We supply remote-handling stations to robotics laboratories and machine builders, who set them up and program them themselves. We need the robot that stands at the work: a two-armed robot on a pedestal which copies the movements of an operator's hands.

1. Volume: 200 robots a year.
2. Each hand carries 5 kg and holds it at full stretch without a time limit. Its reach is at least 850 mm from the shoulder's centre to the middle of the grip.
3. A hand can stay in place while its elbow moves aside. Both hands can work on one object in front of the robot.
4. Joints turn at 180 degrees a second. No tool point may pass 2 m/s.
5. The hands open at least 80 mm and press with at least 80 N a jaw. Customers also fit their own tools, to ISO 9409-1-50-4-M6.
6. The shoulders stand 1,100 to 1,350 mm above the floor. Limits are 1,800 mm overall height, a 700 x 700 mm base and 160 kg.
7. People roll it to its place with the arms folded. There it stands firm on an uneven floor, without anchors.
8. With both arms stretched out and loaded, it must not tip when tilted 10 degrees, or when pushed with 250 N, as in IEC 61010-1.
9. Supply is 48 V DC, 600 W at most. It arrives with earth, Ethernet and a two-channel stop circuit in one cable, on an M25 round connector low at the rear.
10. A stop takes the torque off every drive, and neither arm nor load may drop. A trapped person can be freed by hand, even with the supply dead.
11. The operator needs a picture of the whole work area and one from each hand.
12. Use is indoors, dry, at 10 to 35 °C.

The maker is a general machine builder with machining, sheet metal, welding and assembly. Foundries, forges, moulders, extruders, printers, gear cutters, coaters and electronics assemblers are within reach.

**Design reasoning**

**What full stretch asks of the joints**

The worst case is an arm held level with 5 kg in the grip. I choose links of 400 mm from shoulder to elbow and 314 mm from elbow to wrist, with the grip 279.5 mm beyond, so the load hangs 994 mm out. It asks 5 x 9.81 x 0.994 = 49 N m of the shoulder. I estimate the arm's own weight at another 49 N m, which makes 98. The same sum gives about 44 N m at the elbow and 16 at the wrist.

Six axes would place the hand, but the elbow could not then move aside. I take seven: two at the shoulder, a twist in the upper arm, the elbow, a twist in the forearm, and two at the wrist.

**Where the shoulders face**

The second axis swings the arm 120 degrees each way from the first. If the first axes pointed straight sideways, the upper arm could reach only 30 degrees inward past straight ahead. I turn the torso's side walls 30 degrees forward, which makes that 60 degrees and lets both hands meet in front.

**One joint, three sizes**

A planetary gear with 3 arcminutes of play would let the hand move 0.9 mm at 994 mm, so I use strain wave gears. Every joint is a cartridge of the same build: crossed roller bearing, reducer, frameless motor, spring-applied brake and round driver board, on a hollow shaft.

| Joints | Motor x ratio x 0.72 | Rated | Needed | Brake x ratio |
|---|---|---|---|---|
| J1, J2 | 1.2 x 160 | 138 N m | 98 | 128 |
| J3, J4 | 0.5 x 160 | 57 N m | 44 | 64 |
| J5 to J7 | 0.25 x 120 | 21 N m | 16 | 30 |

The 0.72 allows for gear and seal losses. At 180 degrees a second the motors turn at 4,800 or 3,600 rpm. A stretched arm would then pass 3 m/s at the hand, so the controller has to cap the tool speed.

Housings, carriers and hubs are turned from aluminium, and the ring nuts and hollow shafts from steel. Lip seals keep the reducer's grease away from motor, brake and encoders.

**The wrist**

The last two axes should cross, but two cartridges cannot share one centre. A cartridge set directly on the bend axis, beside the last drum, would reach about 130 mm from the arm's centreline. I put it 103 mm behind the wrist instead. A 30 mm crank, a rod and an equal lever carry its motion forward, and along the bend axis the wrist stays within about 65 mm.

The price is range. A parallel rod cannot pass its dead centre, so pins stop it at 75 degrees and the controller at 70. There the rod carries 16 / (0.030 x cos 70°) = 1.6 kN, or about 45 MPa beside the 12 mm holes in its eyes.

**Links**

There are 400 arms a year, and the links are hollow, with cartridge seats square to each other. Milling them from solid would turn most of the metal into chips. I have them investment cast in A356, brought to T6, and mill only seats, faces and holes. Both arms use the same castings.

The shoulder's fork holds J2 from both sides. If the idler bearing alone took J1's 150 N m peak over the 101 mm between bearings, it would see 1.5 kN, against 2.2 kN static capacity. On the twist joints each link's collar slides over an adapter, and twelve radial screws press the two together.

**Hands**

A 36 mm gear motor turns an M6 x 1 screw. With 0.5 N m and about 25% efficiency it pulls 780 N on a bronze crosshead. Each link's tail takes half of that on a 14.3 mm lever, and the jaw sits on a 56 mm link: 390 x 14.26 / 56 = 99 N with the jaws shut, which is the weakest point. With a pad friction of 0.5, two jaws hold 99 N against the load's 49 N. A faster ball screw could be driven back by the load when the current goes; this screw locks itself. So that a trapped hand can still be freed, a 46 mm wheel sits on the screw and shows in a window on each side of the palm. It turns with the jaws, so its rim stays 1 mm below the face of the cover plates, which end at the windows. The links swing 54 degrees and open the jaws 90 mm.

**Keeping it upright**

Anchors are ruled out, so weight has to do the work. A 20 mm steel ballast plate weighs 44 kg and is cut back between the front casters, where weight helps least. The riser above it has a wide tail to the rear and adds 20 kg. Four levelling casters roll the robot and then lift it onto feet.

The column is a welded 170 x 150 x 4 mm box section. About 250 N m from both arms bends it with only 2 MPa, and the supply cables rise inside it. Four aluminium plates on top form the shoulder frame. The plate on the column is machined loose and then screwed on, so welding cannot distort its holes.

The torso shells carry no arm load. At 200 a year I vacuum-form them from ABS. The head and neck cover are moulded in aluminium tools, and the small caps are printed in PA12.

**Cables, stop and rescue**

A 5 mm harness runs from board to board through the 8 mm hollow shafts, with a free loop at the wrist bend. The 10 mm cable for gripper and wrist camera does not fit that bore, so it loops outside.

A safety relay opens two contactors and cuts a separate line in each arm that feeds brakes, gate drivers and controllers. Brakes close and torque goes, whatever the motors feed back. To free someone, a hold-to-run button for each arm feeds that line from a 24 V battery. The controllers then only open the brakes, and short the windings above 20 degrees a second, so that the arm sinks slowly.

**Building and reaching it**

Cartridges are built aside. Ballast, casters, riser and base cover come first, then column, electrics and shoulder frame, front shell and head. The back shell goes on after them; its four screws open the way to the electrics and both J1 boards. The arm bases bolt on through the torso's openings, and each arm is built outward. J3 goes in before the fork's second half closes over it.

**Check against the brief**

1. 200 a year: processes chosen for it; not costed.
2. Payload: the torque suffices by calculation at every joint, as tabled. Holding it without a time limit is not shown; continuous heating has to be worked out and tested. Reach: met, 994 mm with the jaws shut and 970 open.
3. Elbow free: met, with seven axes for the hand's six freedoms. Hands meeting in front: met. The shoulders' centres lie 291 mm from the middle, so open grips meet up to √(970² - 291²) = 925 mm ahead.
4. 180 degrees a second and the 2 m/s cap: to be tested, with the current held as in point 9.
5. Opening 90 mm and 99 N a jaw: met. Tool flange: met for the bolt circle, pilot, pin and rim. The flange is 76 mm across to hold camera and cable, where the standard has 63, and tools that centre on the rim would not fit. So its face stands out as a 63 mm step, 6 mm high. The camera's saddle and the flange's own arm end at the step's foot, where 9 mm of flange remain and see 10,000 / (42 x 9² / 6) = 18 MPa. A tool wider than 76 mm must still clear the cable clip beside it.
6. Shoulders 1,221 mm, height about 1,613 mm, base 610 mm: met, until the feet of point 8 fold out. Mass: met as drawn. My first estimate in the specification is 122 kg, but the pieces add up to about 140, and I judge by that. The feet of point 8 come on top and may weigh 20 kg at most.
7. Rolling: met, 140 kg on casters for 4 x 250. Levelling: not shown; the feet's travel must first be checked against the floor's unevenness.
8. Tilt: estimated at 10.2 degrees forward, too close to call, so to be tested, and the fold-out feet below have to bring the margin. Push: missed. About 121 N at the stop button, and less at the head, lifts the rear feet. A full 700 mm base with the same weights would raise the 121 N only to about 170. I keep the small base, but for 250 N at the head fold-out levelling feet must stand more than (250 x 1.613 - 121 x 1.265) / (150 x 9.81) = 0.17 m further out all round, with a switch that keeps the arms dead until they are down. They overstep the 700 mm, which the buyer must allow, and the push is to be tested with them down, since the 121 N is an estimate.
9. Connector: met, an M25 at the rear, 45 mm above the floor. 600 W: to be tested, since the fuses alone would pass 15 A an arm. Together that is 1,440 W, so the controller holds the robot to 600 / 48 = 12.5 A, at some cost in speed. How much is still to be calculated, and the buyer asked if loaded joints then miss the 180 degrees a second.
10. Stop, and rescue from the arms: provided; to be tested. With its brakes open a loaded arm can sink onto the trapped person with 98 / 0.994 = 99 N at the grip, so a way to hold it up must be settled. Rescue from the jaws: provided by the wheel, since their screw locks itself. Of the 0.5 N m that tighten it, the grip takes 780 x 0.001 / 2π = 0.12 and friction 0.38. In loosening the grip helps, so 0.38 - 0.12 = 0.26 N m is enough, or 11 N at the wheel's rim, and one turn opens the jaws about 8 mm. Whether a hand also turns the dead gear motor is to be tested.
11. Three cameras: fitted; whether the head camera sees the whole work area is to be tested.
12. Climate: to be tested.

Other weak spots are mine too. The wrist bend narrows to 40 or 17 degrees on one side when the last axis is far over. The two smaller motors work at 16 to 17 kPa of air-gap shear, about the most I trust for long. With cheeks of 8 mm and outer walls of 4 I estimate up to 55 MPa in the fork, against 60 for lasting load. A broken fork drops the arm, and 9% is a thin margin for a casting, so the cheeks are 10 mm thick and the outer walls 5. Stress falls at least as fast as thickness grows, which leaves 55 x 8 / 10 = 44 MPa. That holds for the full cheek only: under the pivot caps 8 mm remain, and a cable groove takes 3.6 mm from the drive half's cheek. I must work out the stress there before release. From the forearm I estimate 1.5 mm of sag at the tool. Both need a load test.

The fold-out feet of point 8 are not in the model that follows. Their hinges, locks and switch have still to be worked out, and they hold up its release.

design.py (build123d, millimetres) builds the pieces and their assembly, and ends with product, the parts list, where each made piece names the folder of its shop programs. Its other words: bodies: what moves as one, the first standing still; joins: how the copies of a body hold; joints: a tree, each at 0 in the pose drawn; loops: pins that close a linkage; couples: gears, screws, belts and cables; cables: drawn only; order: each copy with the way it comes from, and how far; show: about six seconds of the product at work; yearly: how many are made in a year; spec: the ratings, loads, sizes and flows of such a product; drives: what moves each axis; tools: tool points with their payload. Part 1 of 5:

FILE: design.py
"""Two-arm teleoperated robot on a pedestal: camera head, torso, two seven-axis arms with linkage grippers, column and caster base."""

import math
from bisect import bisect
from collections import defaultdict
from functools import cache
from itertools import accumulate
from typing import NamedTuple

from build123d import *


# ---------------------------------------------------------------- base and column
CASTER_AT, CASTER_H, CASTER_PLATE, CASTER_PLATE_T = 238, 82, 73, 8
CASTER_STEM, CASTER_STEM_L = 12, 15
CASTER_TURN = (30, 185, 250, 320)
BALLAST, BALLAST_R, BALLAST_T, BALLAST_BAY = 560, 30, 20, (320, 94)
BALLAST_TOP = CASTER_H + BALLAST_T
SKIRT, SKIRT_R, SKIRT_TOP_W, SKIRT_WALL = 610, 70, 548, 2.5
SKIRT_LOW, SKIRT_KNEE, SKIRT_TOP = 73, 100, 134.5
SKIRT_POST_AT, SKIRT_POST_L = 185, 30
DECK, DECK_R, DECK_T = 528, 36, 1.5
COLUMN_W, COLUMN_D, COLUMN_WALL, COLUMN_R, COLUMN_Y = 170, 150, 4, 6, 22
FOOT_W, FOOT_D, FOOT_R, FOOT_T, FOOT_CHAMFER = 236, 180, 14, 25, 8
FOOT_SCREW_X, FOOT_SCREW_PITCH = 100, 38
FOOT_WAY = COLUMN_W - 14, COLUMN_D - 20  # the opening through foot and riser
RISER_T, RISER_TAIL_W, RISER_TAIL_Y, POST_WAY, CABLE_WELL = 25, 504, (100, 268), 12, 60
FOOT_TOP = BALLAST_TOP + RISER_T + FOOT_T
COLUMN_TOP, CROWN_T, CROWN_LAP, CROWN_WAY, CROWN_SCREW_X, CROWN_SCREW_PITCH = 1113, 12, 5, (116, 134), 70, 58  # the column's head
CAP_LOW = COLUMN_TOP + CROWN_T
COLUMN_FRONT, COLUMN_BACK = COLUMN_Y - COLUMN_D / 2, COLUMN_Y + COLUMN_D / 2
INLET_Y, INLET_Z, INLET_HOLE, BRACKET_W, BRACKET_T, BRACKET_LEG, BRACKET_DROP = 270, 45, 25, 70, 3, 45, 62

# ---------------------------------------------------------------- torso and head
TORSO_FRONT, TORSO_SEAM, SEAM_GAP, TORSO_BACK, TORSO_WALL = -140, 60, 0.5, 135, 3
TORSO_LOW, TORSO_TOP, TORSO_WAIST, TORSO_WIDE = 934, 1395, 128, 207
WING_ROOT, WING_TIP, TORSO_DRAFT = 1066, 1110, 3
CHEST_HALF, CHEST_TOP, CHEST_SLOPE, TORSO_CORNER, TORSO_EDGE = 105, 1360, 17, 22, 11
SPLAY = 30  # the side walls, and with them the first axes, face this far forward
SHOULDER_Y, SHOULDER_Z, SHOULDER_HOLE = -53, 1221, 144
SHOULDER_X = CHEST_HALF + (SHOULDER_Y - TORSO_FRONT) * math.tan(math.radians(SPLAY))
CAP_T, TOP_T, SHOULDER_PLATE_W, SHOULDER_PLATE_T, SHOULDER_PLATE_PITCH = 15, 8, 150, 15, 55
FRAME_LOW = CAP_LOW + CAP_T
FRAME_TOP = 2 * SHOULDER_Z - FRAME_LOW
FRAME_OUTLINE = [(108, -116), (186, 18), (150, 110), (-150, 110), (-186, 18), (-108, -116)]
GLAND, GLAND_X, GLAND_Y, NECK_WAY = 20, 20, -28, 32  # cable ways
CHEST_PLATE_W, CHEST_PLATE_H, CHEST_PLATE_T, CHEST_PLATE_Z, SHELL_BRACKET_X, SHELL_BRACKET_Z = 224, 130, 4, 1042, 101, (-57, 57)
BACK_POST_X, BACK_POST_Z, BACK_POST_L = 60, (985, 1090), 35
STOP_Z, STOP_HOLE, STOP_WINDOW, STOP_LEG, STOP_DROP, UNIT_EAR = 1265, 22.5, 42, 55, 96, 4.5
RELEASE_X, RELEASE_Z, RELEASE_D, RELEASE_L, RELEASE_WINDOW, BATTERY_Z = 17, 1223, 16, 33, 22, 1038  # a brake release button for each arm, and their battery
LOOP_D, LOOP_HOLE, LOOP_AT = 10, 13, (35, 85)  # the wrapped cable outside each arm, and where it leaves the side wall
CLIP_BOSS, CLIP_EYE = 8, (12, 13.5)
NECK_Y, NECK_D, NECK_BORE, NECK_PCD = 20, 70, 44, 57
NECK_COVER_W, NECK_COVER_Y, NECK_COVER_TOP, NECK_ROUND, NECK_ROUND_Y = 268, (-38, 104), 1409, 140, 5
HEAD_W, HEAD_LOW, HEAD_TOP, HEAD_BACK, HEAD_WALL, HEAD_R = 187, 1412, 1610, 100, 3, 4.5
HEAD_CHIN, HEAD_NOSE, HEAD_NOSE_Z, HEAD_BROW = -76, -178, (1449, 1458), -90
HEAD_WINDOW, HEAD_DRAFT, NECK_COVER_WALL = (25, 32), 0.6, 2.5
HEAD_PLATE_D, HEAD_PLATE_T = 140, 3

# ---------------------------------------------------------------- arm
J1_FACE, J2_AT = 89, 157  # from the torso's wall
J2_FACE, J3_FACE, UPPER_ARM = 53.5, 170, 400  # from the shoulder's centre
J4_FACE, J5_FACE, FOREARM = 43, 143, 314  # from the elbow's centre
J6_FACE, J6_BACK, J7_FACE, FLANGE_AT = 49, 103, 41, 95  # from the wrist's centre
BASE_D, BASE_FLANGE_T, BASE_CONE, BASE_LOBE, BASE_RIB, BASE_PCD = 140, 8, 64, 64, 22, 122
BASE_SCREW_ANGLES, BASE_DOWEL_ANGLES = [a + turn for turn in (0, 180) for a in (-46, -24, 24, 46)], (35, 215)
SHOULDER_NECK, SHOULDER_REAR, IDLER_T, CLIP_PAD = 90, 46.5, 6.5, (9, 3)  # the pad for a cable clip
IDLER_BEARING, IDLER_LAND, IDLER_ROOM, IDLER_FLARE = (40, 50, 6), 0.3, 37.4, 1.7  # 6708, its shoulder, and the hollow in its stub
SHOULDER_GROOVE_D, SHOULDER_GROOVE_W = 96, 10  # the harness's way past J2's motor
SHOULDER_POCKET_D, SHOULDER_POCKET_R, SHOULDER_BRIDGE = 74, 1.5, 32  # two pockets in the neck and the bridge between them
CHEEK_T, CHEEK_FLOOR, CHEEK_R, CAP_D, CAP_RISE, CAP_PCD, CAP_SEAT = 10, 8, 38.5, 70, 5, 57, 2.2
HARNESS_D, HARNESS_T, GROOVE, CABLE_SLOT, CHANNEL_AT, CHANNEL_L = 5, 3, 3.6, 8, 36, 20  # the harness, round and laid flat, and its way in a cheek's inner face
FORK_ROWS = [(-46, 50, 63.5, 8), (-6, 50, 63.5, 7), (34, 48.5, 63.5, 4.4), (74, 47.5, 60.5, 2.7), (114, 46, 49, 2.1), (156, 43, 43, 2)]  # along, half thickness, half width, fullness
FORK_WAIST, FORK_SWING, FORK_SCREW_X, FORK_SCREW_Z, FORK_LUG = 90, 120, 40, (100, 121), 10
FORK_COVE = 10  # the radius in which the joint face runs into J3's seat ring
FORK_WALL = 5  # thicker than the other links' walls, since a broken fork drops the arm
ARM_D, ELBOW_D, ELBOW_REAR, ELBOW_CAP_T, ELBOW_CAP_EDGE, LINK_WALL = 86, 90, 49.5, 8, 5, 4
BAND_W, BAND_T, ARM_CLIP_AT = 14.5, 0.5, 30  # the clip's place
ARM_ROWS = [(169, 44, -44, 44, 19), (186, 44, -44, 44, 19), (192, 38, -41, 42, 15), (216, 37, -40, 41, 15), (338, 17, -26, 40, 7), (349, 18, -26, 40, 7), (358, 22, -26, 40, 7), (368, 30, -26, 40, 7), (380, 36, -26, 40, 7)]  # along, half thickness, from, to across, chamfer
FOREARM_D, FOREARM_REAR, FOREARM_EDGE, FOREARM_SCREW_X, FOREARM_SCREW_Z, COVER_WALL = 84, 46.5, 10, 37, (68, 86, 104), 2.5
RIM_NOTCH, VENT_D, COVER_VENT_ANGLES, DRUM_VENT_AT = (18, 8), 3, (15, 90, 165), 106
FOREARM_T, FOREARM_FLOOR, FOREARM_GROOVE, FOREARM_HAUNCH = 13, 11, 6.5, (30, 12)  # the plate on the elbow's hub
YOKE_D, YOKE_HALF, YOKE_NECK, YOKE_TIP, YOKE_WAIST, YOKE_GAP = 81, 46.5, 64, 25.5, 36, 39
WRIST_D, WRIST_REAR, WRIST_CAP_T, PAD_D, PAD_AT, PAD_RECESS = 75, 38, 10, 28.5, 38.5, 1
TRUNNION, TRUNNION_BEARING, TRUNNION_W, TRUNNION_FLANGE, TRUNNION_FLANGE_T = 25, 42, 9, 45, 2  # flanged bearing F6905
LEVER_SCREW_PCD, LEVER_DOWEL_PCD, WRIST_STOP, STOP_PIN = 15, 18, 75, 8
LEVER_SLOT, LEVER_DOWEL_DEPTH, LEVER_FOOT, LEVER_FOOT_L = (4.5, 4), 5.5, 24.8, 1.5  # the second dowel's slot, and the lever's foot, which clears the pad's recess
CRANK, CRANK_NOSE, CRANK_T, CRANK_HUB, CRANK_EYE, ROD_T, ROD_W, ROD_PIN, ROD_SCREW, ROD_BUSH = 30, 37, 6, 36, 19, 5, 8, 10, 8, 12
ROD_PIN_L = 6  # the screws' shoulder, on which the rod and its bushes float
FLANGE_D, FLANGE_T, FLANGE_ARM_T, FLANGE_ARM_W, FLANGE_ARM_EDGE = 76, 15, 11, 36, 2
TOOL_PCD, TOOL_PILOT, TOOL_RIM, TOOL_STEP = 50, 31.5, 63, 6  # ISO 9409-1-50-4-M6, and how far its rim stands out
RIM_FOOT, RIM_MIDDLE = FLANGE_AT - TOOL_STEP, FLANGE_AT - (FLANGE_T + TOOL_STEP) / 2  # the wider part of the flange ends at the first, and has its side holes at the second
SADDLE_ANGLE, SADDLE_T, CAMERA_AT, CAMERA_TILT, CAMERA_W, CAMERA_T, CAMERA_NECK = 28, 6, (136, 98), 22, 42, 19, 24
NECK_WINDOW, NECK_WINDOW_AT = (28, 10), 88
POSE = {1: (-2, 72, 35, 103.5, -6.5, -17.5, -83.5), -1: (-21.5, 64.5, 27, 104.5, 10, -17.5, -83.5)}  # the robot's left and right arm, from the stretched arm
RANGES = (178, FORK_SWING, 178, 117, 178, 70, 90)  # each way; two pins stop J6 at WRIST_STOP, short of its rod's dead centre
# J6 has its whole range while J7 is within 55 degrees of straight. Beyond that the controller narrows it on one side, where the flange's arm would meet a cheek or the rod: to 40 degrees with the hand down, to 17 with it up.

# ---------------------------------------------------------------- gripper, from the wrist's centre
DRUM_D, DRUM_BORE, DRUM_FLOOR, DRUM_END = 66, 60.6, 6, 145
PALM_D, PALM_T, PALM_COLLAR, PALM_SHOULDER, PALM_CENTRE, PALM_SPIGOT, PALM_PLATE_T = 68, 42, 157, 168, 189, 10, 3
DRUM_WAY, PALM_FLOOR, PALM_MOUTH, PALM_POCKET = 114, 158, 176, 44
OUTER_PIVOT, INNER_PIVOT, LINK_L, LINK_W, LINK_T, PIN = (27, 186), (11, 205), 56, 10, 20, 4
TAIL, JAW_SWING = 16, 54
TAIL_AT = (-TAIL * math.cos(math.radians(JAW_SWING / 2)), -TAIL * math.sin(math.radians(JAW_SWING / 2)))
FINGER_T, FINGER_HEAD_T, FINGER_HEAD, FINGER_TIP, FINGER_TIP_W, GRIP_PAD = 8, 18, 268, 291, 5, 2
CROSSHEAD_W, CROSSHEAD_H, GUIDE_W, GUIDE_SPAN, LEAD_SCREW, LEAD = 33, 12, 10, 30, 6, 1
GRIP_MOTOR_D, GRIP_MOTOR_L, GRIP_MOTOR_AT, GRIP_MOTOR_PCD = 36, 44, 146, 26
THRUST_D, THRUST_T, THRUST_AT = 14, 5, 150.2  # thrust ball bearing F6-14
GRIP_WHEEL_D, GRIP_WHEEL_T, GRIP_WHEEL_AT, GRIP_WHEEL_WAY = 46, 5, 162, (24, 161, 168)  # the wheel that frees a trapped hand, and its windows: half width, from, to


# ---------------------------------------------------------------- joint cartridges
class Drive(NamedTuple):
    """A joint cartridge. Its output face is z = 0, and depths count back from there."""

    size: int
    ratio: int
    spline: float  # circular spline, a plain ring
    spline_w: float
    spline_pcd: float
    spline_screw: int
    cup: float  # flexspline
    cup_room: float
    cup_depth: float
    boss: float
    boss_bore: float
    boss_pcd: float
    boss_screw: int
    boss_screws: int
    screws: int  # in the mounting flange
    journal: float  # crossed roller bearing, bore and outside
    race: float
    stator: float  # motor
    stack: float
    winding: float
    air_gap: float
    rotor_bore: float
    brake_l: float
    tie_screw: int  # length of the three screws through board holder, brake and motor carrier
    pilot: float  # output face
    out_pcd: float
    out_screw: int
    adapter: float
    collar_screw: int
    rated: float  # N m without pause: the motor's torque x ratio x 0.72 for gear and seals, which is under the reducer's greatest mean load
    peak: float  # at the driver's current limit; the reducer bears more, and the output face holds it by friction alone
    relief: float = 0  # off the board holder's outside, to clear the ribs of the link's drum

    body = property(lambda s: s.spline + 2 * SLEEVE)
    flange = property(lambda s: s.spline + 15)
    mount_pcd = property(lambda s: s.spline + 7.5)
    cover_pcd = property(lambda s: s.spline + 7)
    carrier = property(lambda s: s.stator + 10)
    rim_pcd = property(lambda s: s.stator + 5)
    land = property(lambda s: s.journal + 8)
    seal = property(lambda s: (s.land, s.land + 8, SEAL_W))
    ring_thread = property(lambda s: s.race + 2)
    out_length = property(lambda s: 2 * s.out_screw + 4)
    seat = property(lambda s: CUP_AT + s.cup_depth)
    floor = property(lambda s: s.seat + s.spline_w)
    carrier_at = property(lambda s: s.floor + MOTOR_FLANGE_T)
    bearing_at = property(lambda s: s.carrier_at - BEARING_LIP - INPUT_BEARING[2])
    stack_at = property(lambda s: s.carrier_at - WINDING_GROOVE[1] + 0.6 + s.winding)
    rim = property(lambda s: s.stack_at + s.stack + s.winding + 1)
    tail = property(lambda s: s.rim + s.brake_l)
    tie_seat = property(lambda s: s.carrier_at + s.tie_screw - 5)
    board = property(lambda s: s.tail + BOARD_GAP)


SIZE_25 = Drive(size=25, ratio=160, spline=85, spline_w=10, spline_pcd=75, spline_screw=4, cup=63.5, cup_room=66, cup_depth=21.8, boss=40, boss_bore=20, boss_pcd=30, boss_screw=6, boss_screws=8,
                screws=12, journal=45, race=70, stator=75, stack=20, winding=4, air_gap=55, rotor_bore=45, brake_l=8, tie_screw=40, pilot=16, out_pcd=36, out_screw=6, adapter=80, collar_screw=5, rated=138, peak=150, relief=0.3)
SIZE_20 = Drive(size=20, ratio=160, spline=70, spline_w=7.5, spline_pcd=62, spline_screw=3, cup=50.8, cup_room=54, cup_depth=21.3, boss=32, boss_bore=16, boss_pcd=24, boss_screw=5, boss_screws=8,
                screws=8, journal=40, race=65, stator=60, stack=10, winding=4.5, air_gap=43, rotor_bore=33, brake_l=9, tie_screw=30, pilot=16, out_pcd=32, out_screw=5, adapter=76, collar_screw=5, rated=57, peak=85)
SIZE_17 = Drive(size=17, ratio=120, spline=60, spline_w=6.5, spline_pcd=54, spline_screw=3, cup=43.2, cup_room=46, cup_depth=21.4, boss=27, boss_bore=11, boss_pcd=19, boss_screw=5, boss_screws=6,
                screws=6, journal=30, race=55, stator=50, stack=8, winding=4, air_gap=35, rotor_bore=26, brake_l=8, tie_screw=25, pilot=13, out_pcd=24, out_screw=4, adapter=56, collar_screw=3, rated=21, peak=36)
SPEED = 180  # the controller also keeps each tool point under 2 m/s and the whole robot under 12.5 A
FRONT, LAND, RACE_W, NUT_T, RING_PITCH, BOSS_T, SEAL_W = 0.5, 4, 10, 3.5, 0.75, 3, 2.5
RACE_END = LAND + RACE_W
CUP_AT = RACE_END + NUT_T + 0.5
TAKE_UP = 0.3  # the threads run on so far past the bearing's faces, more than its width varies
MOUNT_AT, SEAT_L, RIB = 16, 12, 8  # the flange's back, the length of the link's bore behind it, and the ribs beyond
SPLINE_SCREWS, SLEEVE, SLEEVE_LAP = 12, 1, 2  # the wall of a centring sleeve, and how far it reaches over the next piece
MOTOR_FLANGE_T, UNDER_HEAD, UNDER_BUTTON, REGISTER_H, BEARING_LIP, WINDING_GROOVE = 7, 2.5, 3.2, 1.2, 0.8, (10, 2)
INPUT_BEARING, TAIL_BEARING, INPUT_SEAL, TAIL_SEAL = (15, 24, 5), (10, 15, 4), (18, 24, 3), (10, 14, 3)  # 6802, 6700 and the shaft seals before them: bore, outside, width
TAIL_BEARING_AT = 3.6  # before the board
TAIL_BOND = 0.02  # the play of this bearing's bonded outer ring, whose seat closes under the brake hub's press fit
PILOT_H, HUB_BORE, HOLLOW_D, HOLLOW_BORE, HOLLOW_FLANGE, HOLLOW_PITCH, GENERATOR_BORE, TAIL_D = 2, 9, 10, 8, 3, 0.5, 14, 20
BRAKE_FLANGE, BRAKE_LUG, BRAKE_BORE, BRAKE_HUB = 2, 8, 33, 29.6
HOLDER_ARM, LEAD_WAY = 6, (8, 4.5)  # the way of the motor's leads past the brake
ADAPTER_T, ADAPTER_FLOOR, ADAPTER_SCREW_AT, COLLAR_SCREWS = 14, 5, 8, 12
BOARD_D, BOARD_HOLE, BOARD_T, BOARD_PCD, BOARD_GAP = 56, 14.5, 1.6, 43, 4
BOARD_SCREW_ANGLES = (30, 150, 270)
ROOF_D, ROOF_T, ROOF_RISE, ROOF_FOOT, THROAT_D, THROAT_R = 30, 1.5, 5, (5.5, 1.2), 6.4, 3  # the cable guide over the output's magnet ring
TIE_AT, TIE_SPAN, TIE_W, TIE_T, TIE_HEAD = 10.5, 11, 2.5, 1, (5, 4.7, 3.6)
ENCODER_D, ENCODER_BORE, ENCODER_T, ENCODER_GAP, ENCODER_TRACK = 29, 16, 1.8, 1.3, 22.5  # the gap is to the board: 0.9 of chip and 0.4 of air
LEAD_IN, PRESS, EASY, SLIP, SNUG = 0.5, 0.02, 0.1, 0.03, 0.01

# ---------------------------------------------------------------- threads and holes
PITCH = {2.5: 0.45, 3: 0.5, 4: 0.7, 5: 0.8, 6: 1, 8: 1.25, 10: 0.75, 12: 1.75, 20: 1.5}  # M10 and M20 are the fine threads of socket and glands
CLEARANCE = {2.5: 2.9, 3: 3.4, 4: 4.5, 5: 5.5, 6: 6.6, 8: 9}
CAP_HEAD = {2.5: (4.5, 2), 3: (5.5, 2.5), 4: (7, 3), 5: (8.5, 4), 6: (10, 5), 8: (13, 6)}  # diameter, key
COUNTERBORE, BUTTON_COUNTERBORE = {3: 5.8, 4: 8, 5: 10, 6: 11, 8: 14}, {4: 8.5}
SMALL_KEY = {2.5: 1.5, 3: 2, 4: 2.5, 5: 3, 6: 4, 8: 5}
UP, DOWN = (Align.CENTER, Align.CENTER, Align.MIN), (Align.CENTER, Align.CENTER, Align.MAX)


class Holes(NamedTuple):
    """Like holes. Each mouth has its z out of the material. Kinds: drilled, reamed, bored (d is the hole's); tapped, tapped through, clear, countersunk, counterbored (d is the screw's)."""

    kind: str
    d: float
    depth: float
    mouths: list
    seat: float = 0  # how far below the mouth a sunk head lies
    button: bool = False  # the screws have low, wide button heads

    counterbore = property(lambda holes: (BUTTON_COUNTERBORE if holes.button else COUNTERBORE)[holes.d])


def ring(plane, pcd, angles):
    """Mouths on a bolt circle; angles may be a count."""
    angles = [k * 360 / angles for k in range(angles)] if isinstance(angles, int) else angles
    return [plane.location * Rot(Z=a) * Pos(pcd / 2, 0) for a in angles]


def spots(plane, points):
    return [plane.location * Pos(*p) for p in points]


def radial(plane, d, angles):
    """Mouths round a cylinder that stands on the plane."""
    return [plane.location * Rot(Z=a) * Pos(d / 2, 0) * Rot(Y=90) * Rot(Z=90) for a in angles]


def corners(x, y):
    return [(-x, -y), (x, -y), (x, y), (-x, y)]


def top(z):
    return Plane.XY.offset(z)


def under(z):
    return Plane((0, 0, z), x_dir=(1, 0, 0), z_dir=(0, 0, -1))


def drill(sets):
    """Cuts sets of holes in the part that is being built."""
    for holes in sets:
        with Locations(*holes.mouths):
            d = CLEARANCE[holes.d] if holes.kind in ("clear", "countersunk", "counterbored") else holes.d
            Cylinder(d / 2, holes.depth, align=DOWN, mode=Mode.SUBTRACT)
            if holes.kind == "tapped":
                Cylinder((d - PITCH[d]) / 2, holes.depth + 3 * PITCH[d], align=DOWN, mode=Mode.SUBTRACT)
            elif holes.kind == "reamed":
                Cylinder(d / 2 - 0.1, holes.depth + 0.5, align=DOWN, mode=Mode.SUBTRACT)
            elif holes.kind == "counterbored":
                Cylinder(holes.counterbore / 2, holes.seat, align=DOWN, mode=Mode.SUBTRACT)
            elif holes.kind == "countersunk":
                rim = 1.12 * holes.d + holes.seat
                Cone(1, rim, rim - 1, align=DOWN, mode=Mode.SUBTRACT)
            elif holes.kind == "bored":
                Cone(d / 2 - LEAD_IN, d / 2 + LEAD_IN, 2 * LEAD_IN, align=DOWN, mode=Mode.SUBTRACT)


def barrel(plane, d, z0, z1, mode=Mode.ADD):
    """Adds or cuts a cylinder along the plane's normal."""
    with Locations(plane.offset(min(z0, z1))):
        Cylinder(d / 2, abs(z1 - z0), align=UP, mode=mode)


def block(xs, ys, zs, mode=Mode.ADD):
    """Adds or cuts a box between the given sides."""
    with Locations((sum(xs) / 2, sum(ys) / 2, sum(zs) / 2)):
        Box(*(abs(b - a) for a, b in (xs, ys, zs)), mode=mode)


def chamfered(profile):
    """The (radius, z) corners of a turned section, from rows of diameter, z and, if there is one, a chamfer."""
    points, out = [Vector(row[0] / 2, row[1]) for row in profile], []
    for k, (point, row) in enumerate(zip(points, profile)):
        neighbours = (points[k - 1], points[(k + 1) % len(points)])
        out += [point + (other - point).normalized() * row[2] for other in neighbours] if len(row) > 2 else [point]
    return [(round(p.X, 3), round(p.Y, 3)) for p in out]


def section(profile, plane=Plane.XZ):
    with BuildSketch(plane) as sketch:
        Polygon(*chamfered(profile), align=None)
    return sketch.sketch


def outline(plane, points, radius=0):
    with BuildSketch(plane) as sketch:
        Polygon(*points, align=None)
        if radius:
            fillet(sketch.vertices(), radius)
    return sketch.sketch


def strap(plane, a, ra, b, rb):
    """Two circles and their common tangents."""
    a, b = Vector(a), Vector(b)
    along, lean = (b - a).normalized(), math.degrees(math.acos((ra - rb) / (b - a).length))
    left, right = along.rotate(Axis.Z, lean), along.rotate(Axis.Z, -lean)
    with BuildSketch(plane) as sketch:
        with BuildLine():
            Line(a + right * ra, b + right * rb)
            ThreePointArc(b + right * rb, b + along * rb, b + left * rb)
            Line(b + left * rb, a + left * ra)
            ThreePointArc(a + left * ra, a - along * ra, a + right * ra)
        make_face()
    return sketch.sketch


def rounded(plane, w, h, radius, at=(0, 0)):
    with BuildSketch(plane) as sketch:
        with Locations(at):
            RectangleRounded(w, h, radius)
    return sketch.sketch


def turned(profile, holes=()):
    with BuildPart() as piece:
        revolve(section(profile), Axis.Z)
        drill(holes)
    return piece.part


def tube(bore, outside, z0, z1, edge=0.3):
    return [(bore, z0, edge), (outside, z0, edge), (outside, z1, edge), (bore, z1, edge)]


def at(place, *point):
    return [round(v, 3) for v in (place * Pos(*point)).position]


def thread(male, d, z0, z1, place=Location(), pitch=None):
    return {"male": male, "d": d, "pitch": pitch or PITCH[d], "from": at(place, 0, 0, z0), "to": at(place, 0, 0, z1)}


def tapped(holes):
    return [thread(False, holes.d, 0, -holes.depth, mouth) for mouth in holes.mouths]


# ================================================================ joint cartridges
RIM_ANGLES = (75, 195, 315)


def output_angles(s):
    """The hub's screws and its dowel; in the two larger sizes the way at 90 degrees stays free for the harness."""
    return ((60, 120, 180, 240, 300), [0]) if s is SIZE_17 else ((0, 45, 135, 180, 225, 315), [270])


def staggered(count, start=0):
    return [start + (k + 0.5) * 360 / count for k in range(count)]


def spline_angles(s):
    return staggered(SPLINE_SCREWS, RIM_ANGLES[0])


def gear_housing_profile(s):
    minor, thread_end, sleeve, end = round(s.ring_thread - 1.08 * RING_PITCH, 1), -LAND - TAKE_UP, s.spline + SNUG, -s.floor - SLEEVE_LAP
    run_out = thread_end - 1.6 * RING_PITCH
    return [(s.ring_thread, -FRONT, 0.3), (s.flange, -FRONT, 0.3), (s.flange, -MOUNT_AT, 0.3), (s.body, -MOUNT_AT), (s.body, end, 0.3), (sleeve, end, 0.3), (sleeve, -s.seat), (s.cup_room, -s.seat, 0.3),
            (s.cup_room, -RACE_END), (s.race, -RACE_END), (s.race, run_out, 0.3), (minor, run_out), (minor, thread_end), (s.ring_thread, thread_end)]


def gear_housing_thread(s):
    return thread(False, s.ring_thread, -FRONT, -LAND - TAKE_UP, pitch=RING_PITCH)


def gear_housing_holes(s):
    return [Holes("counterbored", 3, MOUNT_AT - FRONT, ring(top(-FRONT), s.mount_pcd, staggered(s.screws)), 5.5), Holes("reamed", 3 - PRESS, MOUNT_AT - FRONT, ring(top(-FRONT), s.mount_pcd, [0])),
            Holes("tapped", s.spline_screw, 9, ring(under(-s.seat), s.spline_pcd, spline_angles(s)))]


def make_gear_housing(s):
    """Holds the output bearing at the front. At the back one bore centres both the circular spline and the motor flange."""
    return turned(gear_housing_profile(s), gear_housing_holes(s))


def clamp_ring_profile(s):
    return tube(s.land + 8, s.ring_thread, -FRONT, -LAND)


def clamp_ring_thread(s):
    return thread(True, s.ring_thread, -LAND, -FRONT, pitch=RING_PITCH)


def clamp_ring_holes(s):
    return [Holes("drilled", 2.5, 2, ring(top(-FRONT), (s.land + 8 + s.ring_thread) / 2, 4))]


def make_clamp_ring(s):
    """Screwed down on the bearing's outer ring with a pin spanner and thread lock; it carries the lip seal."""
    return turned(clamp_ring_profile(s), clamp_ring_holes(s))


def hub_profile(s):
    back, spigot, end = 0.4 - CUP_AT, s.boss_bore - SNUG, -CUP_AT - BOSS_T - 1
    return [(HUB_BORE, PILOT_H, LEAD_IN), (s.pilot - SLIP, PILOT_H, LEAD_IN), (s.pilot - SLIP, 0), (s.land, 0, LEAD_IN), (s.land, -LAND), (s.journal, -LAND), (s.journal, back, LEAD_IN),
            (s.boss, back), (s.boss, -CUP_AT), (spigot, -CUP_AT), (spigot, end, 0.3), (HUB_BORE, end, 0.3)]


def hub_thread(s):
    return thread(True, s.journal, 0.4 - CUP_AT, TAKE_UP - RACE_END, pitch=RING_PITCH)


def boss_holes(s, kind, z, depth):
    return Holes(kind, s.boss_screw, depth, ring(under(z), s.boss_pcd, staggered(s.boss_screws)))


def hub_holes(s):
    screws, dowel = (ring(top(0), s.out_pcd, angles) for angles in output_angles(s))
    return [Holes("tapped", s.out_screw, s.out_length - ADAPTER_FLOOR + 1.6, screws), Holes("reamed", s.out_screw - PRESS, 7, dowel), boss_holes(s, "tapped", -CUP_AT, 2 * s.boss_screw - 1)]


def make_output_hub(s):
    """Its journal, and the spigot that centres flexspline and hollow shaft, are turned in one chucking."""
    return turned(hub_profile(s), hub_holes(s))


def ring_nut_profile(s):
    return tube(s.journal, s.journal + 9, -RACE_END, -RACE_END - NUT_T)


def ring_nut_thread(s):
    return thread(False, s.journal, -RACE_END, -RACE_END - NUT_T, pitch=RING_PITCH)


def ring_nut_holes(s):
    return [Holes("drilled", 2, 2, ring(under(-RACE_END - NUT_T), s.journal + 4.5, 4))]


def make_ring_nut(s):
    """Clamps the bearing's inner ring on the hub; set with a pin spanner and thread lock."""
    return turned(ring_nut_profile(s), ring_nut_holes(s))


def hollow_shaft_end(s):
    return -s.board - BOARD_T - ENCODER_GAP - 1


def hollow_shaft_profile(s):
    face, recess, stem, end = -CUP_AT - BOSS_T, s.boss_bore + SNUG, HOLLOW_D - SNUG, hollow_shaft_end(s)
    return [(HOLLOW_BORE, face - 1.3, 0.4), (recess, face - 1.3), (recess, face, 0.3), (s.boss + 1, face), (s.boss + 1, face - HOLLOW_FLANGE, 0.3), (stem, face - HOLLOW_FLANGE), (stem, end, 0.3), (HOLLOW_BORE, end, 0.3)]


def hollow_shaft_thread(s):
    return thread(True, HOLLOW_D, hollow_shaft_end(s), hollow_shaft_end(s) + 6, pitch=HOLLOW_PITCH)


def hollow_shaft_holes(s):
    return [Holes("clear", s.boss_screw, HOLLOW_FLANGE, ring(top(-CUP_AT - BOSS_T), s.boss_pcd, staggered(s.boss_screws)))]


def make_hollow_shaft(s):
    """Clamps the flexspline, leads the cables through, and brings the output's angle back to the board."""
    return turned(hollow_shaft_profile(s), hollow_shaft_holes(s))


def motor_flange_profile(s):
    spigot, seat, register, nose, step, lip = s.spline - SLIP, INPUT_BEARING[1], s.carrier + EASY, INPUT_SEAL[2] - s.bearing_at, -s.floor - SLEEVE_LAP - 0.3, -s.carrier_at - REGISTER_H
    return [(seat, nose, 0.3), (seat + 3, nose, 0.3), (seat + 3, -s.floor), (spigot, -s.floor, 0.3), (spigot, step), (s.body, step), (s.body, lip, 0.3), (register, lip, 0.3), (register, -s.carrier_at),
            (seat - 2.6, -s.carrier_at), (seat - 2.6, BEARING_LIP - s.carrier_at), (seat, BEARING_LIP - s.carrier_at)]


def motor_flange_holes(s):
    back, button = under(-s.carrier_at), s is SIZE_25
    return [Holes("counterbored", s.spline_screw, MOTOR_FLANGE_T + REGISTER_H, ring(back.offset(REGISTER_H), s.spline_pcd, spline_angles(s)), MOTOR_FLANGE_T + REGISTER_H - (UNDER_BUTTON if button else UNDER_HEAD), button),
            Holes("tapped through", 2.5, MOTOR_FLANGE_T, ring(back, s.rim_pcd, RIM_ANGLES))]


def make_motor_flange(s):
    """Shuts the grease room, with sealant on its spigot. The circular spline's screws hold it; seal and bearing seat are turned in one chucking with the spigot."""
    width, depth = WINDING_GROOVE
    with BuildPart() as flange:
        revolve(section(motor_flange_profile(s)), Axis.Z)
        with BuildSketch(top(-s.carrier_at)):
            Circle(s.stator / 2)
            Circle(s.stator / 2 - width, mode=Mode.SUBTRACT)
        extrude(amount=depth, mode=Mode.SUBTRACT)
        drill(motor_flange_holes(s))
    return flange.part


def carrier_profile(s):
    stator, shoulder = s.stator + 0.05, s.stator - 3
    return [(shoulder, -s.carrier_at, 0.3), (s.carrier, -s.carrier_at, 0.3), (s.carrier, -s.rim, 0.3), (stator, -s.rim, 0.3), (stator, -s.stack_at), (shoulder, -s.stack_at)]


def carrier_holes(s):
    return [Holes("clear", 2.5, s.rim - s.carrier_at, ring(under(-s.rim), s.rim_pcd, RIM_ANGLES))]


def make_motor_carrier(s):
    """A sleeve round the stator, notched for the motor's leads."""
    width, depth = LEAD_WAY
    with BuildPart() as carrier:
        revolve(section(carrier_profile(s)), Axis.Z)
        block((0, s.carrier), (-width / 2, width / 2), (-s.rim, depth - s.rim), Mode.SUBTRACT)
        drill(carrier_holes(s))
    return carrier.part


def holder_profile(s):
    register, outside, coil, front, lugs, arms = s.carrier + EASY, s.carrier + 2 * SLEEVE - s.relief, s.stator - 1, SLEEVE_LAP - s.rim, -s.rim - BRAKE_FLANGE, -s.tail - 0.3
    return [(register, front, 0.3), (outside, front, 0.3), (outside, 0.5 - s.board, 3), (BOARD_PCD + HOLDER_ARM, 0.5 - s.board), (BOARD_PCD + HOLDER_ARM, -s.board), (BOARD_PCD - HOLDER_ARM, -s.board),
            (BOARD_PCD - HOLDER_ARM, arms), (coil, arms), (coil, lugs, 0.3), (register, lugs)]


def holder_holes(s):
    return [Holes("clear", 2.5, s.tie_seat - s.rim - BRAKE_FLANGE, ring(under(-s.tie_seat), s.rim_pcd, RIM_ANGLES)), Holes("tapped through", 2.5, BOARD_GAP - 0.3, ring(under(-s.board), BOARD_PCD, BOARD_SCREW_ANGLES))]


def holder_way(s):
    width, depth = LEAD_WAY
    return rounded(top(-s.tie_seat), 2 * depth, width, 2.5, (s.stator / 2 - 1, 0))


def make_board_holder(s):
    """A ring that clamps the brake's lugs and centres them on the carrier. Three arms reach over the brake and carry the board."""
    with BuildPart() as holder:
        revolve(section(holder_profile(s)), Axis.Z)
        with BuildSketch(under(-s.tie_seat)):
            Circle(s.carrier)
            with PolarLocations(0, len(BOARD_SCREW_ANGLES), BOARD_SCREW_ANGLES[0]):
                Rectangle(s.carrier - 1, HOLDER_ARM, align=(Align.MIN, Align.CENTER), mode=Mode.SUBTRACT)
        extrude(amount=s.board - s.tie_seat, mode=Mode.SUBTRACT)
        extrude(holder_way(s), s.tie_seat - s.rim, mode=Mode.SUBTRACT)
        drill(holder_holes(s))
    return holder.part


def rotor_shaft_profile(s):
    nose, end, bore, race, magnets = -s.seat - 0.3, -s.board + ENCODER_GAP + ENCODER_T, HOLLOW_D + 1, -s.bearing_at, 2 - s.stack_at
    journal, shoulder, collar, tail_seat, tail = INPUT_BEARING[0] + SNUG, race - INPUT_BEARING[2], magnets - s.stack - 4, TAIL_BEARING[1] + TAIL_BOND, TAIL_BEARING_AT + TAIL_BEARING[2] - s.board
    seal = tail + 0.5 + TAIL_SEAL[2]
    return [(bore, nose), (GENERATOR_BORE + 2 * PRESS, nose, 0.3), (GENERATOR_BORE + 2 * PRESS, race), (journal, race, 0.2), (journal, shoulder), (17.5, shoulder), (17.5, magnets),
            (s.rotor_bore - SLIP, magnets, LEAD_IN), (s.rotor_bore - SLIP, collar), (s.rotor_bore + 3, collar), (s.rotor_bore + 3, collar - 2, 0.3), (23, collar - 2), (23, -s.rim - 1),
            (TAIL_D + PRESS, -s.rim - 1), (TAIL_D + PRESS, end, 0.3), (tail_seat, end, 0.3), (tail_seat, tail), (TAIL_SEAL[1], tail, 0.15), (TAIL_SEAL[1], seal), (bore, seal)]


def make_rotor_shaft(s):
    """Wave generator, bearing, rotor, brake hub and magnet ring sit on it in this order. In its tail a seal shuts the gap round the hollow shaft."""
    return turned(rotor_shaft_profile(s))


def adapter_profile(s):
    return [(s.pilot, 0, LEAD_IN), (s.adapter - 2 * SNUG, 0, 0.3), (s.adapter - 2 * SNUG, ADAPTER_T, LEAD_IN), (s.adapter - 18, ADAPTER_T, 0.3), (s.adapter - 18, ADAPTER_FLOOR), (s.pilot, ADAPTER_FLOOR, LEAD_IN)]


def output_holes(s, plane, thickness, kind="countersunk"):
    """Screw and dowel holes of a link that sits on a cartridge's output face, which is the plane."""
    screws, dowel = (ring(plane.offset(thickness), s.out_pcd, angles) for angles in output_angles(s))
    return [Holes(kind, s.out_screw, thickness, screws, 0.1 * (kind == "countersunk")), Holes("reamed", s.out_screw + SNUG, thickness, dowel)]


def adapter_holes(s):
    return output_holes(s, Plane.XY, ADAPTER_FLOOR, "clear") + [Holes("tapped through", s.collar_screw, 9.5, radial(top(ADAPTER_SCREW_AT), s.adapter, staggered(COLLAR_SCREWS)))]


def make_link_adapter(s):
    """Screwed to the hub of a twist joint. The next link's collar slides over it, and twelve screws with thread lock press the two together, so that friction carries the load."""
    return turned(adapter_profile(s), adapter_holes(s))


def make_driver_board():
    with BuildPart() as board:
        barrel(Plane.XY, BOARD_D, 0, BOARD_T)
        barrel(Plane.XY, BOARD_HOLE, 0, BOARD_T, Mode.SUBTRACT)
        drill([Holes("drilled", 2.7, BOARD_T, ring(top(BOARD_T), BOARD_PCD, BOARD_SCREW_ANGLES))])
    return board.part


ROOF_UNDERSIDE = [(THROAT_D / 2 + THROAT_R, ROOF_RISE), (ROOF_D / 2 + 1.2, ROOF_RISE), (ROOF_D / 2 + 2.2, 0), (BOARD_D / 2, 0)]
ROOF_HOLES = Holes("clear", 2.5, ROOF_FOOT[1], ring(top(ROOF_FOOT[1]), BOARD_PCD, BOARD_SCREW_ANGLES))


def make_cable_guide():
    """Stands on the board and roofs the turning magnet ring. The harness is tied down on it, and its round throat, narrower than the hollow shaft, keeps the cores off the shaft's edge."""
    (flare, _), (knee, _), (heel, _), (brim, _) = ROOF_UNDERSIDE
    (foot_w, foot_t), roof = ROOF_FOOT, ROOF_RISE + ROOF_T
    with BuildPart() as guide:
        with BuildSketch(Plane.XZ):
            with BuildLine():
                Polyline(*ROOF_UNDERSIDE, (brim, foot_t), (heel + ROOF_T, foot_t), (knee + ROOF_T - 0.3, roof), (flare, roof))
                inside, outside = (CenterArc((flare, roof - THROAT_R), radius, 90, 90) for radius in (THROAT_R, THROAT_R - ROOF_T))
                Line(inside @ 1, outside @ 1)
            make_face()
        revolve(axis=Axis.Z)
        with BuildSketch() as plan:
            Circle(ROOF_D / 2)
            with PolarLocations(BOARD_PCD / 4, len(BOARD_SCREW_ANGLES), BOARD_SCREW_ANGLES[0]):
                SlotCenterToCenter(BOARD_PCD / 2, foot_w)
        extrude(plan.sketch, roof + 1, taper=1, mode=Mode.INTERSECT)
        with Locations(*[(side * TIE_SPAN / 2, TIE_AT, roof) for side in (1, -1)]):
            Box(TIE_T + 1, TIE_W + 1, ROOF_T, align=DOWN, mode=Mode.SUBTRACT)
        drill([ROOF_HOLES])
    return guide.part


def make_cable_tie():
    """Drawn shut round the guide's bridge, whose underside is z = 0, and the harness on it."""
    high = ROOF_T + HARNESS_T
    with BuildPart() as tie:
        extrude(rounded(Plane.XZ, TIE_SPAN + TIE_T, high + 2 * TIE_T, TIE_T + 0.2, (0, high / 2)), TIE_W / 2, both=True)
        extrude(rounded(Plane.XZ, TIE_SPAN - TIE_T, high, 0.2, (0, high / 2)), TIE_W / 2, both=True, mode=Mode.SUBTRACT)
        with Locations((TIE_SPAN / 2, 0, high + TIE_T)):
            Box(*TIE_HEAD, align=DOWN)
    return tie.part


def make_roller_bearing_inner(s):
    return turned(tube(s.journal, s.journal + 10, -LAND, -RACE_END))


def make_roller_bearing_outer(s):
    return turned(tube(s.journal + 10.2, s.race, -LAND, -RACE_END))

def make_lip_seal(bore, outside, width):
    """Its back lies on z = 0, and its lip points down, at the grease."""
    room = outside - bore
    return turned([(bore + 0.25 * room, 0), (outside, 0), (outside, -width, 0.3), (bore + 0.7 * room, -width), (bore + 0.7 * room, -1), (bore + 0.4 * room, -1), (bore + 0.2 * room, -width), (bore, -width), (bore, 0.6 - width)])


def make_circular_spline(s):
    return turned(tube(s.cup + 0.1, s.spline, -s.seat, -s.floor), [Holes("drilled", s.spline_screw + 0.5, s.spline_w, ring(under(-s.floor), s.spline_pcd, spline_angles(s)))])


def make_flexspline(s):
    """The fine teeth are drawn as smooth faces."""
    outside, inside = s.cup - 0.3, s.cup - 1.5
    profile = [(s.boss_bore, -CUP_AT, 0.3), (s.boss, -CUP_AT), (s.boss, -CUP_AT - 0.3), (outside, -CUP_AT - 0.3, 1.5), (outside, -s.floor + 0.3), (inside, -s.floor + 0.3), (inside, -CUP_AT - 0.9, 1.2),
               (s.boss, -CUP_AT - 0.9), (s.boss, -CUP_AT - BOSS_T), (s.boss_bore, -CUP_AT - BOSS_T, 0.3)]
    return turned(profile, [boss_holes(s, "clear", -CUP_AT - BOSS_T, BOSS_T)])


def make_wave_generator(s):
    z0, z1, race, hub = -s.seat - 0.3, -s.floor + 0.3, s.cup - 4.5, -s.bearing_at
    return turned([(GENERATOR_BORE, z0), (s.cup - 1.8, z0, 0.3), (s.cup - 1.8, z1), (race, z1), (race, z1 + 2), (INPUT_SEAL[0], z1 + 2), (INPUT_SEAL[0], hub, 0.3), (GENERATOR_BORE, hub, 0.3)])


def make_stator(s):
    z0, z1, inner, outer = -s.stack_at, -s.stack_at - s.stack, s.air_gap + 2.6, s.stator - 4.4
    return turned([(s.air_gap, z0), (inner, z0), (inner, z0 + s.winding, 1.2), (outer, z0 + s.winding, 1.2), (outer, z0), (s.stator, z0, 0.3), (s.stator, z1), (outer, z1),
                   (outer, z1 - s.winding, 1.2), (inner, z1 - s.winding, 1.2), (inner, z1), (s.air_gap, z1)])


def make_rotor(s):
    return turned(tube(s.rotor_bore, s.air_gap - 1.2, -s.stack_at + 2, -s.stack_at - s.stack - 2))


def make_brake(s):
    """Springs, armature and coil on a plate with three lugs."""
    room, coil, face = s.stator - 9, s.stator - 2, -s.rim - BRAKE_FLANGE
    holes = Holes("clear", 2.5, BRAKE_FLANGE, ring(under(face), s.rim_pcd, RIM_ANGLES))
    with BuildPart() as brake:
        revolve(section([(BRAKE_BORE, -s.rim), (coil, -s.rim), (coil, -s.tail, 0.5), (BRAKE_BORE, -s.tail), (BRAKE_BORE, face - 2.1), (room, face - 2.1), (room, face), (BRAKE_BORE, face)]), Axis.Z)
        with Locations(*holes.mouths):
            Box(BRAKE_LUG + 2, BRAKE_LUG, BRAKE_FLANGE, align=DOWN)
        barrel(Plane.XY, s.carrier, -s.tail, -s.rim, Mode.INTERSECT)
        drill([holes])
    return brake.part


def make_brake_disc(s):
    """It floats on the hub's eight flats, and comes off with its brake over the magnet ring."""
    with BuildPart() as disc:
        with BuildSketch(top(-s.rim - BRAKE_FLANGE - 0.1)):
            Circle(s.stator / 2 - 5)
            RegularPolygon((BRAKE_HUB + SLIP) / 2, 8, major_radius=False, mode=Mode.SUBTRACT)
        extrude(amount=-1.9)
    return disc.part


def make_brake_hub():
    """z = 0 is the carrier's rim."""
    with BuildPart() as hub:
        with BuildSketch(top(-1)):
            RegularPolygon(BRAKE_HUB / 2, 8, major_radius=False)
        extrude(amount=-4.8)
        drill([Holes("bored", TAIL_D, 4.8, [Pos(0, 0, -1)])])
    return hub.part


def make_motor_magnet_ring():
    """z = 0 is the board's underside, which it faces."""
    back, bore = ENCODER_GAP + ENCODER_T, TAIL_D + 4 * PRESS
    return turned([(bore, back + 2.4, 0.3), (23, back + 2.4), (23, back), (ENCODER_D, back), (ENCODER_D, ENCODER_GAP), (ENCODER_BORE, ENCODER_GAP), (ENCODER_BORE, back), (bore, back)])


def make_output_magnet_ring():
    """It faces the board's other side. It is screwed on as far as the hollow shaft's end, and its hub reaches through the board to keep the tail bearing."""
    face, hub, nose = -BOARD_T - ENCODER_GAP, BOARD_HOLE - 1.5, TAIL_BEARING_AT - 0.2
    return turned([(HOLLOW_D, nose, 0.3), (hub, nose, 0.4), (hub, face), (ENCODER_D, face), (ENCODER_D, face - ENCODER_T, 0.3), (HOLLOW_BORE, face - ENCODER_T, 0.5), (HOLLOW_BORE, face - 1), (HOLLOW_D, face - 1)])


def make_bearing_inner(bore, outside, width):
    return turned(tube(bore, bore + 0.32 * (outside - bore), 0, width, 0.2))


def make_bearing_outer(bore, outside, width):
    """The outer ring, with its balls and shields."""
    race, shield = outside - 0.32 * (outside - bore), bore + 0.32 * (outside - bore) + 0.1
    return turned([(shield, 0.3), (race, 0.3), (race, 0), (outside, 0, 0.3), (outside, width, 0.3), (race, width), (race, width - 0.3), (shield, width - 0.3)])


def make_flanged_bearing_outer():
    with BuildPart() as outer:
        add(make_bearing_outer(TRUNNION, TRUNNION_BEARING, TRUNNION_W))
        revolve(section(tube(TRUNNION_BEARING - 2, TRUNNION_FLANGE, TRUNNION_W - TRUNNION_FLANGE_T, TRUNNION_W, 0.2)), Axis.Z)
    return outer.part


# ================================================================ fasteners
def key_socket(z, across, depth):
    with BuildSketch(top(z)) as sketch:
        RegularPolygon(across / 2, 6, major_radius=False)
    extrude(sketch.sketch, -depth, mode=Mode.SUBTRACT)


def make_cap_screw(d, length):
    head, key = CAP_HEAD[d]
    with BuildPart() as screw:
        revolve(section([(0, d), (head, d, 0.1 * d), (head, 0), (d, 0), (d, -length, 0.12 * d), (0, -length)]), Axis.Z)
        key_socket(d, key, 0.55 * d)
    return screw.part


def make_countersunk_screw(d, length):
    with BuildPart() as screw:
        revolve(section([(0, 0), (2.24 * d, 0), (d, -0.62 * d), (d, -length, 0.1 * d), (0, -length)]), Axis.Z)
        key_socket(0, SMALL_KEY[d], 0.44 * d)
    return screw.part


def make_button_screw(d, length):
    with BuildPart() as screw:
        revolve(section([(0, 0.55 * d), (0.78 * d, 0.55 * d), (1.4 * d, 0.37 * d), (1.9 * d, 0.08 * d), (1.9 * d, 0), (d, 0), (d, -length, 0.12 * d), (0, -length)]), Axis.Z)
        key_socket(0.55 * d, SMALL_KEY[d], 0.35 * d)
    return screw.part


def make_dowel(d, length):
    return turned([(0, 0), (d, 0, 0.1 * d), (d, length, 0.1 * d), (0, length)])


def make_insert(d, length):
    return turned([(d, 0), (d + 1, 0), (d + 1, -length), (d, -length)])


def make_cable_clip():
    with BuildPart() as clip:
        barrel(Plane.XY, 12, 0, CLIP_BOSS)
        block((-4.5, 4.5), (0, CLIP_EYE[0]), (CLIP_BOSS - 1.2, CLIP_BOSS))
        eye = Plane((0, *CLIP_EYE), z_dir=(1, 0, 0))
        barrel(eye, LOOP_D + 2.4, -4.5, 4.5)
        barrel(eye, LOOP_D, -4.5, 4.5, Mode.SUBTRACT)
        drill([Holes("clear", 4, CLIP_BOSS, [Pos(0, 0, CLIP_BOSS)])])
    return clip.part


def make_grommet():
    return turned([(LOOP_D, 1.5, 0.5), (17, 1.5, 0.7), (17, 0), (LOOP_HOLE, 0), (LOOP_HOLE, -TORSO_WALL), (17, -TORSO_WALL), (17, -TORSO_WALL - 1.5, 0.7), (LOOP_D, -TORSO_WALL - 1.5, 0.5)])


def make_bush(bore, outside, length):
    """A cable's guard in a hole; its flange lies on z = 0."""
    flange, t = outside + 3, 0.8
    return turned([(bore, t, 0.4), (flange, t, 0.3), (flange, 0), (outside, 0), (outside, -length, 0.2), (bore, -length)])


def make_hole_plug():
    """Drawn without the ribs that grip."""
    return turned([(0, 0.8), (PLUG_WAY + 3, 0.8, 0.3), (PLUG_WAY + 3, 0), (PLUG_WAY, 0), (PLUG_WAY, -BUSH_L, 0.2), (0, -BUSH_L)])


def make_gland():
    with BuildPart() as gland:
        with BuildSketch():
            RegularPolygon(12.5, 6, major_radius=False)
        extrude(amount=6.5)
        revolve(section([(0, -8), (GLAND, -8, 1), (GLAND, 10), (25, 10), (25, 27, 5), (0, 27)]), Axis.Z)
        barrel(Plane.XY, 13, -8, 27, Mode.SUBTRACT)
    return gland.part


def make_clinch_stud():
    return turned([(0, 0), (4, 0), (4, 12, 0.5), (0, 12)])


STANDOFF_STUD, STANDOFF_HOLE = 6, 12


def make_standoff(length, stud):
    """A tapped hole above; below, a stud or a second hole."""
    with BuildPart() as post:
        with BuildSketch():
            RegularPolygon(3.5, 6, major_radius=False)
        extrude(amount=length)
        barrel(Plane.XY, 4, 0, -STANDOFF_STUD if stud else STANDOFF_HOLE, Mode.ADD if stud else Mode.SUBTRACT)
        barrel(Plane.XY, 4, length - STANDOFF_HOLE, length, Mode.SUBTRACT)
    return post.part


# ================================================================ arm links
# Each link is symmetric, so both arms are built from the same pieces. Output faces, z toward the driven link, in the link that houses the cartridge and in the one that it turns:
J1_PLANE = top(J1_FACE)
J1_OUT = top(J1_FACE - J2_AT)
J2_PLANE = Plane((0, -J2_FACE, 0), x_dir=(1, 0, 0), z_dir=(0, -1, 0))
J3_PLANE = top(J3_FACE)
J4_OUT = Plane((0, -J4_FACE, 0), x_dir=(1, 0, 0), z_dir=(0, -1, 0))
J4_PLANE = Plane((0, -J4_FACE, UPPER_ARM), x_dir=(1, 0, 0), z_dir=(0, -1, 0))
J5_PLANE = top(J5_FACE)
J5_OUT = top(J5_FACE - FOREARM)
J6_PLANE = Plane((J6_FACE, 0, -J6_BACK), x_dir=(0, 1, 0), z_dir=(1, 0, 0))
J7_PLANE = Plane((0, J7_FACE, 0), x_dir=(1, 0, 0), z_dir=(0, 1, 0))
COVER_ANGLES = (30, 150, 270)


def behind(plane, depth):
    """The plane that lies so far behind this one and faces the other way."""
    return Plane(plane.origin - plane.z_dir * depth, x_dir=plane.x_dir, z_dir=-plane.z_dir)


def seat_holes(s, plane, rear=MOUNT_AT + SEAT_L):
    """Where a link takes a cartridge. In a drum the bore goes on through the ribs to the rear face."""
    face = plane.offset(-MOUNT_AT)
    return [Holes("bored", s.body + 0.05, rear - MOUNT_AT, [face.location]), Holes("tapped", 3, 7, ring(face, s.mount_pcd, staggered(s.screws))), Holes("reamed", 3 + SLIP, 5, ring(face, s.mount_pcd, [0]))]


def cover_holes(s, plane, depth):
    return Holes("tapped", 3, 8, ring(behind(plane, depth), s.cover_pcd, COVER_ANGLES))


def collar_holes(s, plane, outside):
    """Where a link's collar slides over an adapter."""
    return [Holes("bored", s.adapter, ADAPTER_T, [behind(plane, 0).location]),
            Holes("countersunk", s.collar_screw, (outside - s.adapter) / 2 + 1, radial(plane.offset(ADAPTER_SCREW_AT), outside, staggered(COLLAR_SCREWS)), 0.3)]


def drum_room(s, plane, bore, depth):
    """The room round a cartridge behind its seat, less three ribs for the cover's screws."""
    with BuildSketch(behind(plane, MOUNT_AT + SEAT_L)) as sketch:
        Circle(bore / 2)
        with Locations(*ring(Plane.XY, s.cover_pcd, COVER_ANGLES)):
            Circle(RIB / 2, mode=Mode.SUBTRACT)
            Rectangle(RIB, RIB, align=(Align.MIN, Align.CENTER), mode=Mode.SUBTRACT)
    extrude(sketch.sketch, depth - MOUNT_AT - SEAT_L, mode=Mode.SUBTRACT)


def ribbed_cone(inset):
    """The arm base's cone, cut back to a broad lobe at front and back and a rib above and below."""
    with BuildPart() as cone:
        with Locations((0, 0, -BASE_FLANGE_T)):
            Cylinder(BASE_D / 2 - inset, BASE_FLANGE_T, align=UP)
        Cone(BASE_D / 2 - inset, SIZE_25.flange / 2 - inset - 1, BASE_CONE, align=UP)
        with BuildSketch(top(-BASE_FLANGE_T)) as cross:
            Rectangle(BASE_LOBE - 2 * inset, 2 * BASE_D)
            if not inset:
                Rectangle(2 * BASE_D, BASE_RIB)
        extrude(cross.sketch, BASE_CONE + BASE_FLANGE_T, mode=Mode.INTERSECT)
    return cone.part


@cache
def arm_base_casting():
    seat = J1_FACE - MOUNT_AT
    with BuildPart() as base:
        barrel(Plane.XY, BASE_D, -BASE_FLANGE_T, 0)
        barrel(Plane.XY, SIZE_25.flange, 0, seat)
        add(ribbed_cone(0))
        barrel(Plane.XY, SIZE_25.flange - 2 * LINK_WALL, -BASE_FLANGE_T, seat - SEAT_L, Mode.SUBTRACT)
        add(ribbed_cone(LINK_WALL + 2), mode=Mode.SUBTRACT)
    return base.part


ARM_BASE_SCREWS = Holes("clear", 6, BASE_FLANGE_T, ring(Plane.XY, BASE_PCD, BASE_SCREW_ANGLES))
ARM_BASE_HOLES = seat_holes(SIZE_25, J1_PLANE) + [ARM_BASE_SCREWS, Holes("reamed", 6 + SNUG, BASE_FLANGE_T, ring(under(-BASE_FLANGE_T), BASE_PCD, [-a for a in BASE_DOWEL_ANGLES]))]


def make_arm_base():
    with BuildPart() as base:
        add(arm_base_casting())
        drill(ARM_BASE_HOLES)
    return base.part


SHOULDER_WAY = rounded(J1_OUT.offset(ADAPTER_T - 1), 56, 44, 14, (0, 4))  # from the neck into the drum
SHOULDER_CLIP_HOLE = Holes("tapped through", 4, (SHOULDER_NECK - SIZE_25.adapter) / 2 + CLIP_PAD[1] + 0.5, radial(J1_OUT.offset(ADAPTER_SCREW_AT), SHOULDER_NECK + 2 * CLIP_PAD[1], [90]))


def shoulder_pockets():
    """They hollow both sides of the neck up to the drum's wall, so that the two meet without a heavy place."""
    with BuildPart() as pockets:
        with BuildSketch(J1_OUT):
            Circle(SHOULDER_POCKET_D / 2)
            Rectangle(SHOULDER_BRIDGE, SHOULDER_NECK, mode=Mode.SUBTRACT)
        extrude(amount=J2_AT - J1_FACE)
        barrel(J2_PLANE, SIZE_25.flange, -J2_FACE - SHOULDER_REAR, 0, Mode.SUBTRACT)
        fillet(pockets.edges() - pockets.edges().group_by(Axis.Z)[0], SHOULDER_POCKET_R)
    return pockets.part


@cache
def shoulder_casting():
    """A neck on J1's adapter, and across it the drum of J2."""
    s, depth = SIZE_25, J2_FACE + SHOULDER_REAR
    with BuildPart() as housing:
        barrel(J1_OUT, SHOULDER_NECK, 0, J2_AT - J1_FACE - 12)
        barrel(Plane(SHOULDER_CLIP_HOLE.mouths[0]), CLIP_PAD[0], -CLIP_PAD[1] - 1, 0)
        barrel(J2_PLANE, s.flange + 0.8, -MOUNT_AT, 0, Mode.SUBTRACT)
        barrel(J2_PLANE, s.flange, -depth, -MOUNT_AT)
        drum_room(s, J2_PLANE, s.flange - 7, depth)
        with BuildSketch(behind(J2_PLANE, depth)):
            Circle(SHOULDER_GROOVE_D / 2)
            Rectangle(SHOULDER_GROOVE_W, s.flange, align=(Align.CENTER, Align.MIN), mode=Mode.INTERSECT)
        extrude(amount=-SHOULDER_REAR, mode=Mode.SUBTRACT)
        add(shoulder_pockets(), mode=Mode.SUBTRACT)
        extrude(SHOULDER_WAY, 40, mode=Mode.SUBTRACT)
    return housing.part


SHOULDER_COLLAR = collar_holes(SIZE_25, J1_OUT, SHOULDER_NECK)
SHOULDER_HOLES = seat_holes(SIZE_25, J2_PLANE, J2_FACE + SHOULDER_REAR) + [cover_holes(SIZE_25, J2_PLANE, J2_FACE + SHOULDER_REAR), SHOULDER_CLIP_HOLE] + SHOULDER_COLLAR


def make_shoulder_housing():
    with BuildPart() as housing:
        add(shoulder_casting())
        drill(SHOULDER_HOLES)
    return housing.part


IDLER_STUB, IDLER_SHOULDER, IDLER_SEAT = IDLER_BEARING[0] + PRESS / 2, IDLER_BEARING[0] + 2.5, IDLER_T + IDLER_LAND
IDLER_END = IDLER_SEAT + IDLER_BEARING[2]
IDLER_PROFILE = [(0, IDLER_END), (IDLER_STUB, IDLER_END, LEAD_IN), (IDLER_STUB, IDLER_SEAT), (IDLER_SHOULDER, IDLER_SEAT), (IDLER_SHOULDER, IDLER_T), (SIZE_25.flange, IDLER_T, 0.3), (SIZE_25.flange, 0), (SIZE_25.body, 0),
                 (SIZE_25.body, -2, LEAD_IN), (SIZE_25.body - 5, -2, LEAD_IN), (SIZE_25.body - 5, IDLER_T - 2), (IDLER_ROOM, IDLER_T - 2, IDLER_FLARE), (IDLER_ROOM, IDLER_END - 2), (0, IDLER_END - 2)]
IDLER_HOLES = [Holes("countersunk", 3, IDLER_T, ring(top(IDLER_T), SIZE_25.cover_pcd, COVER_ANGLES))]
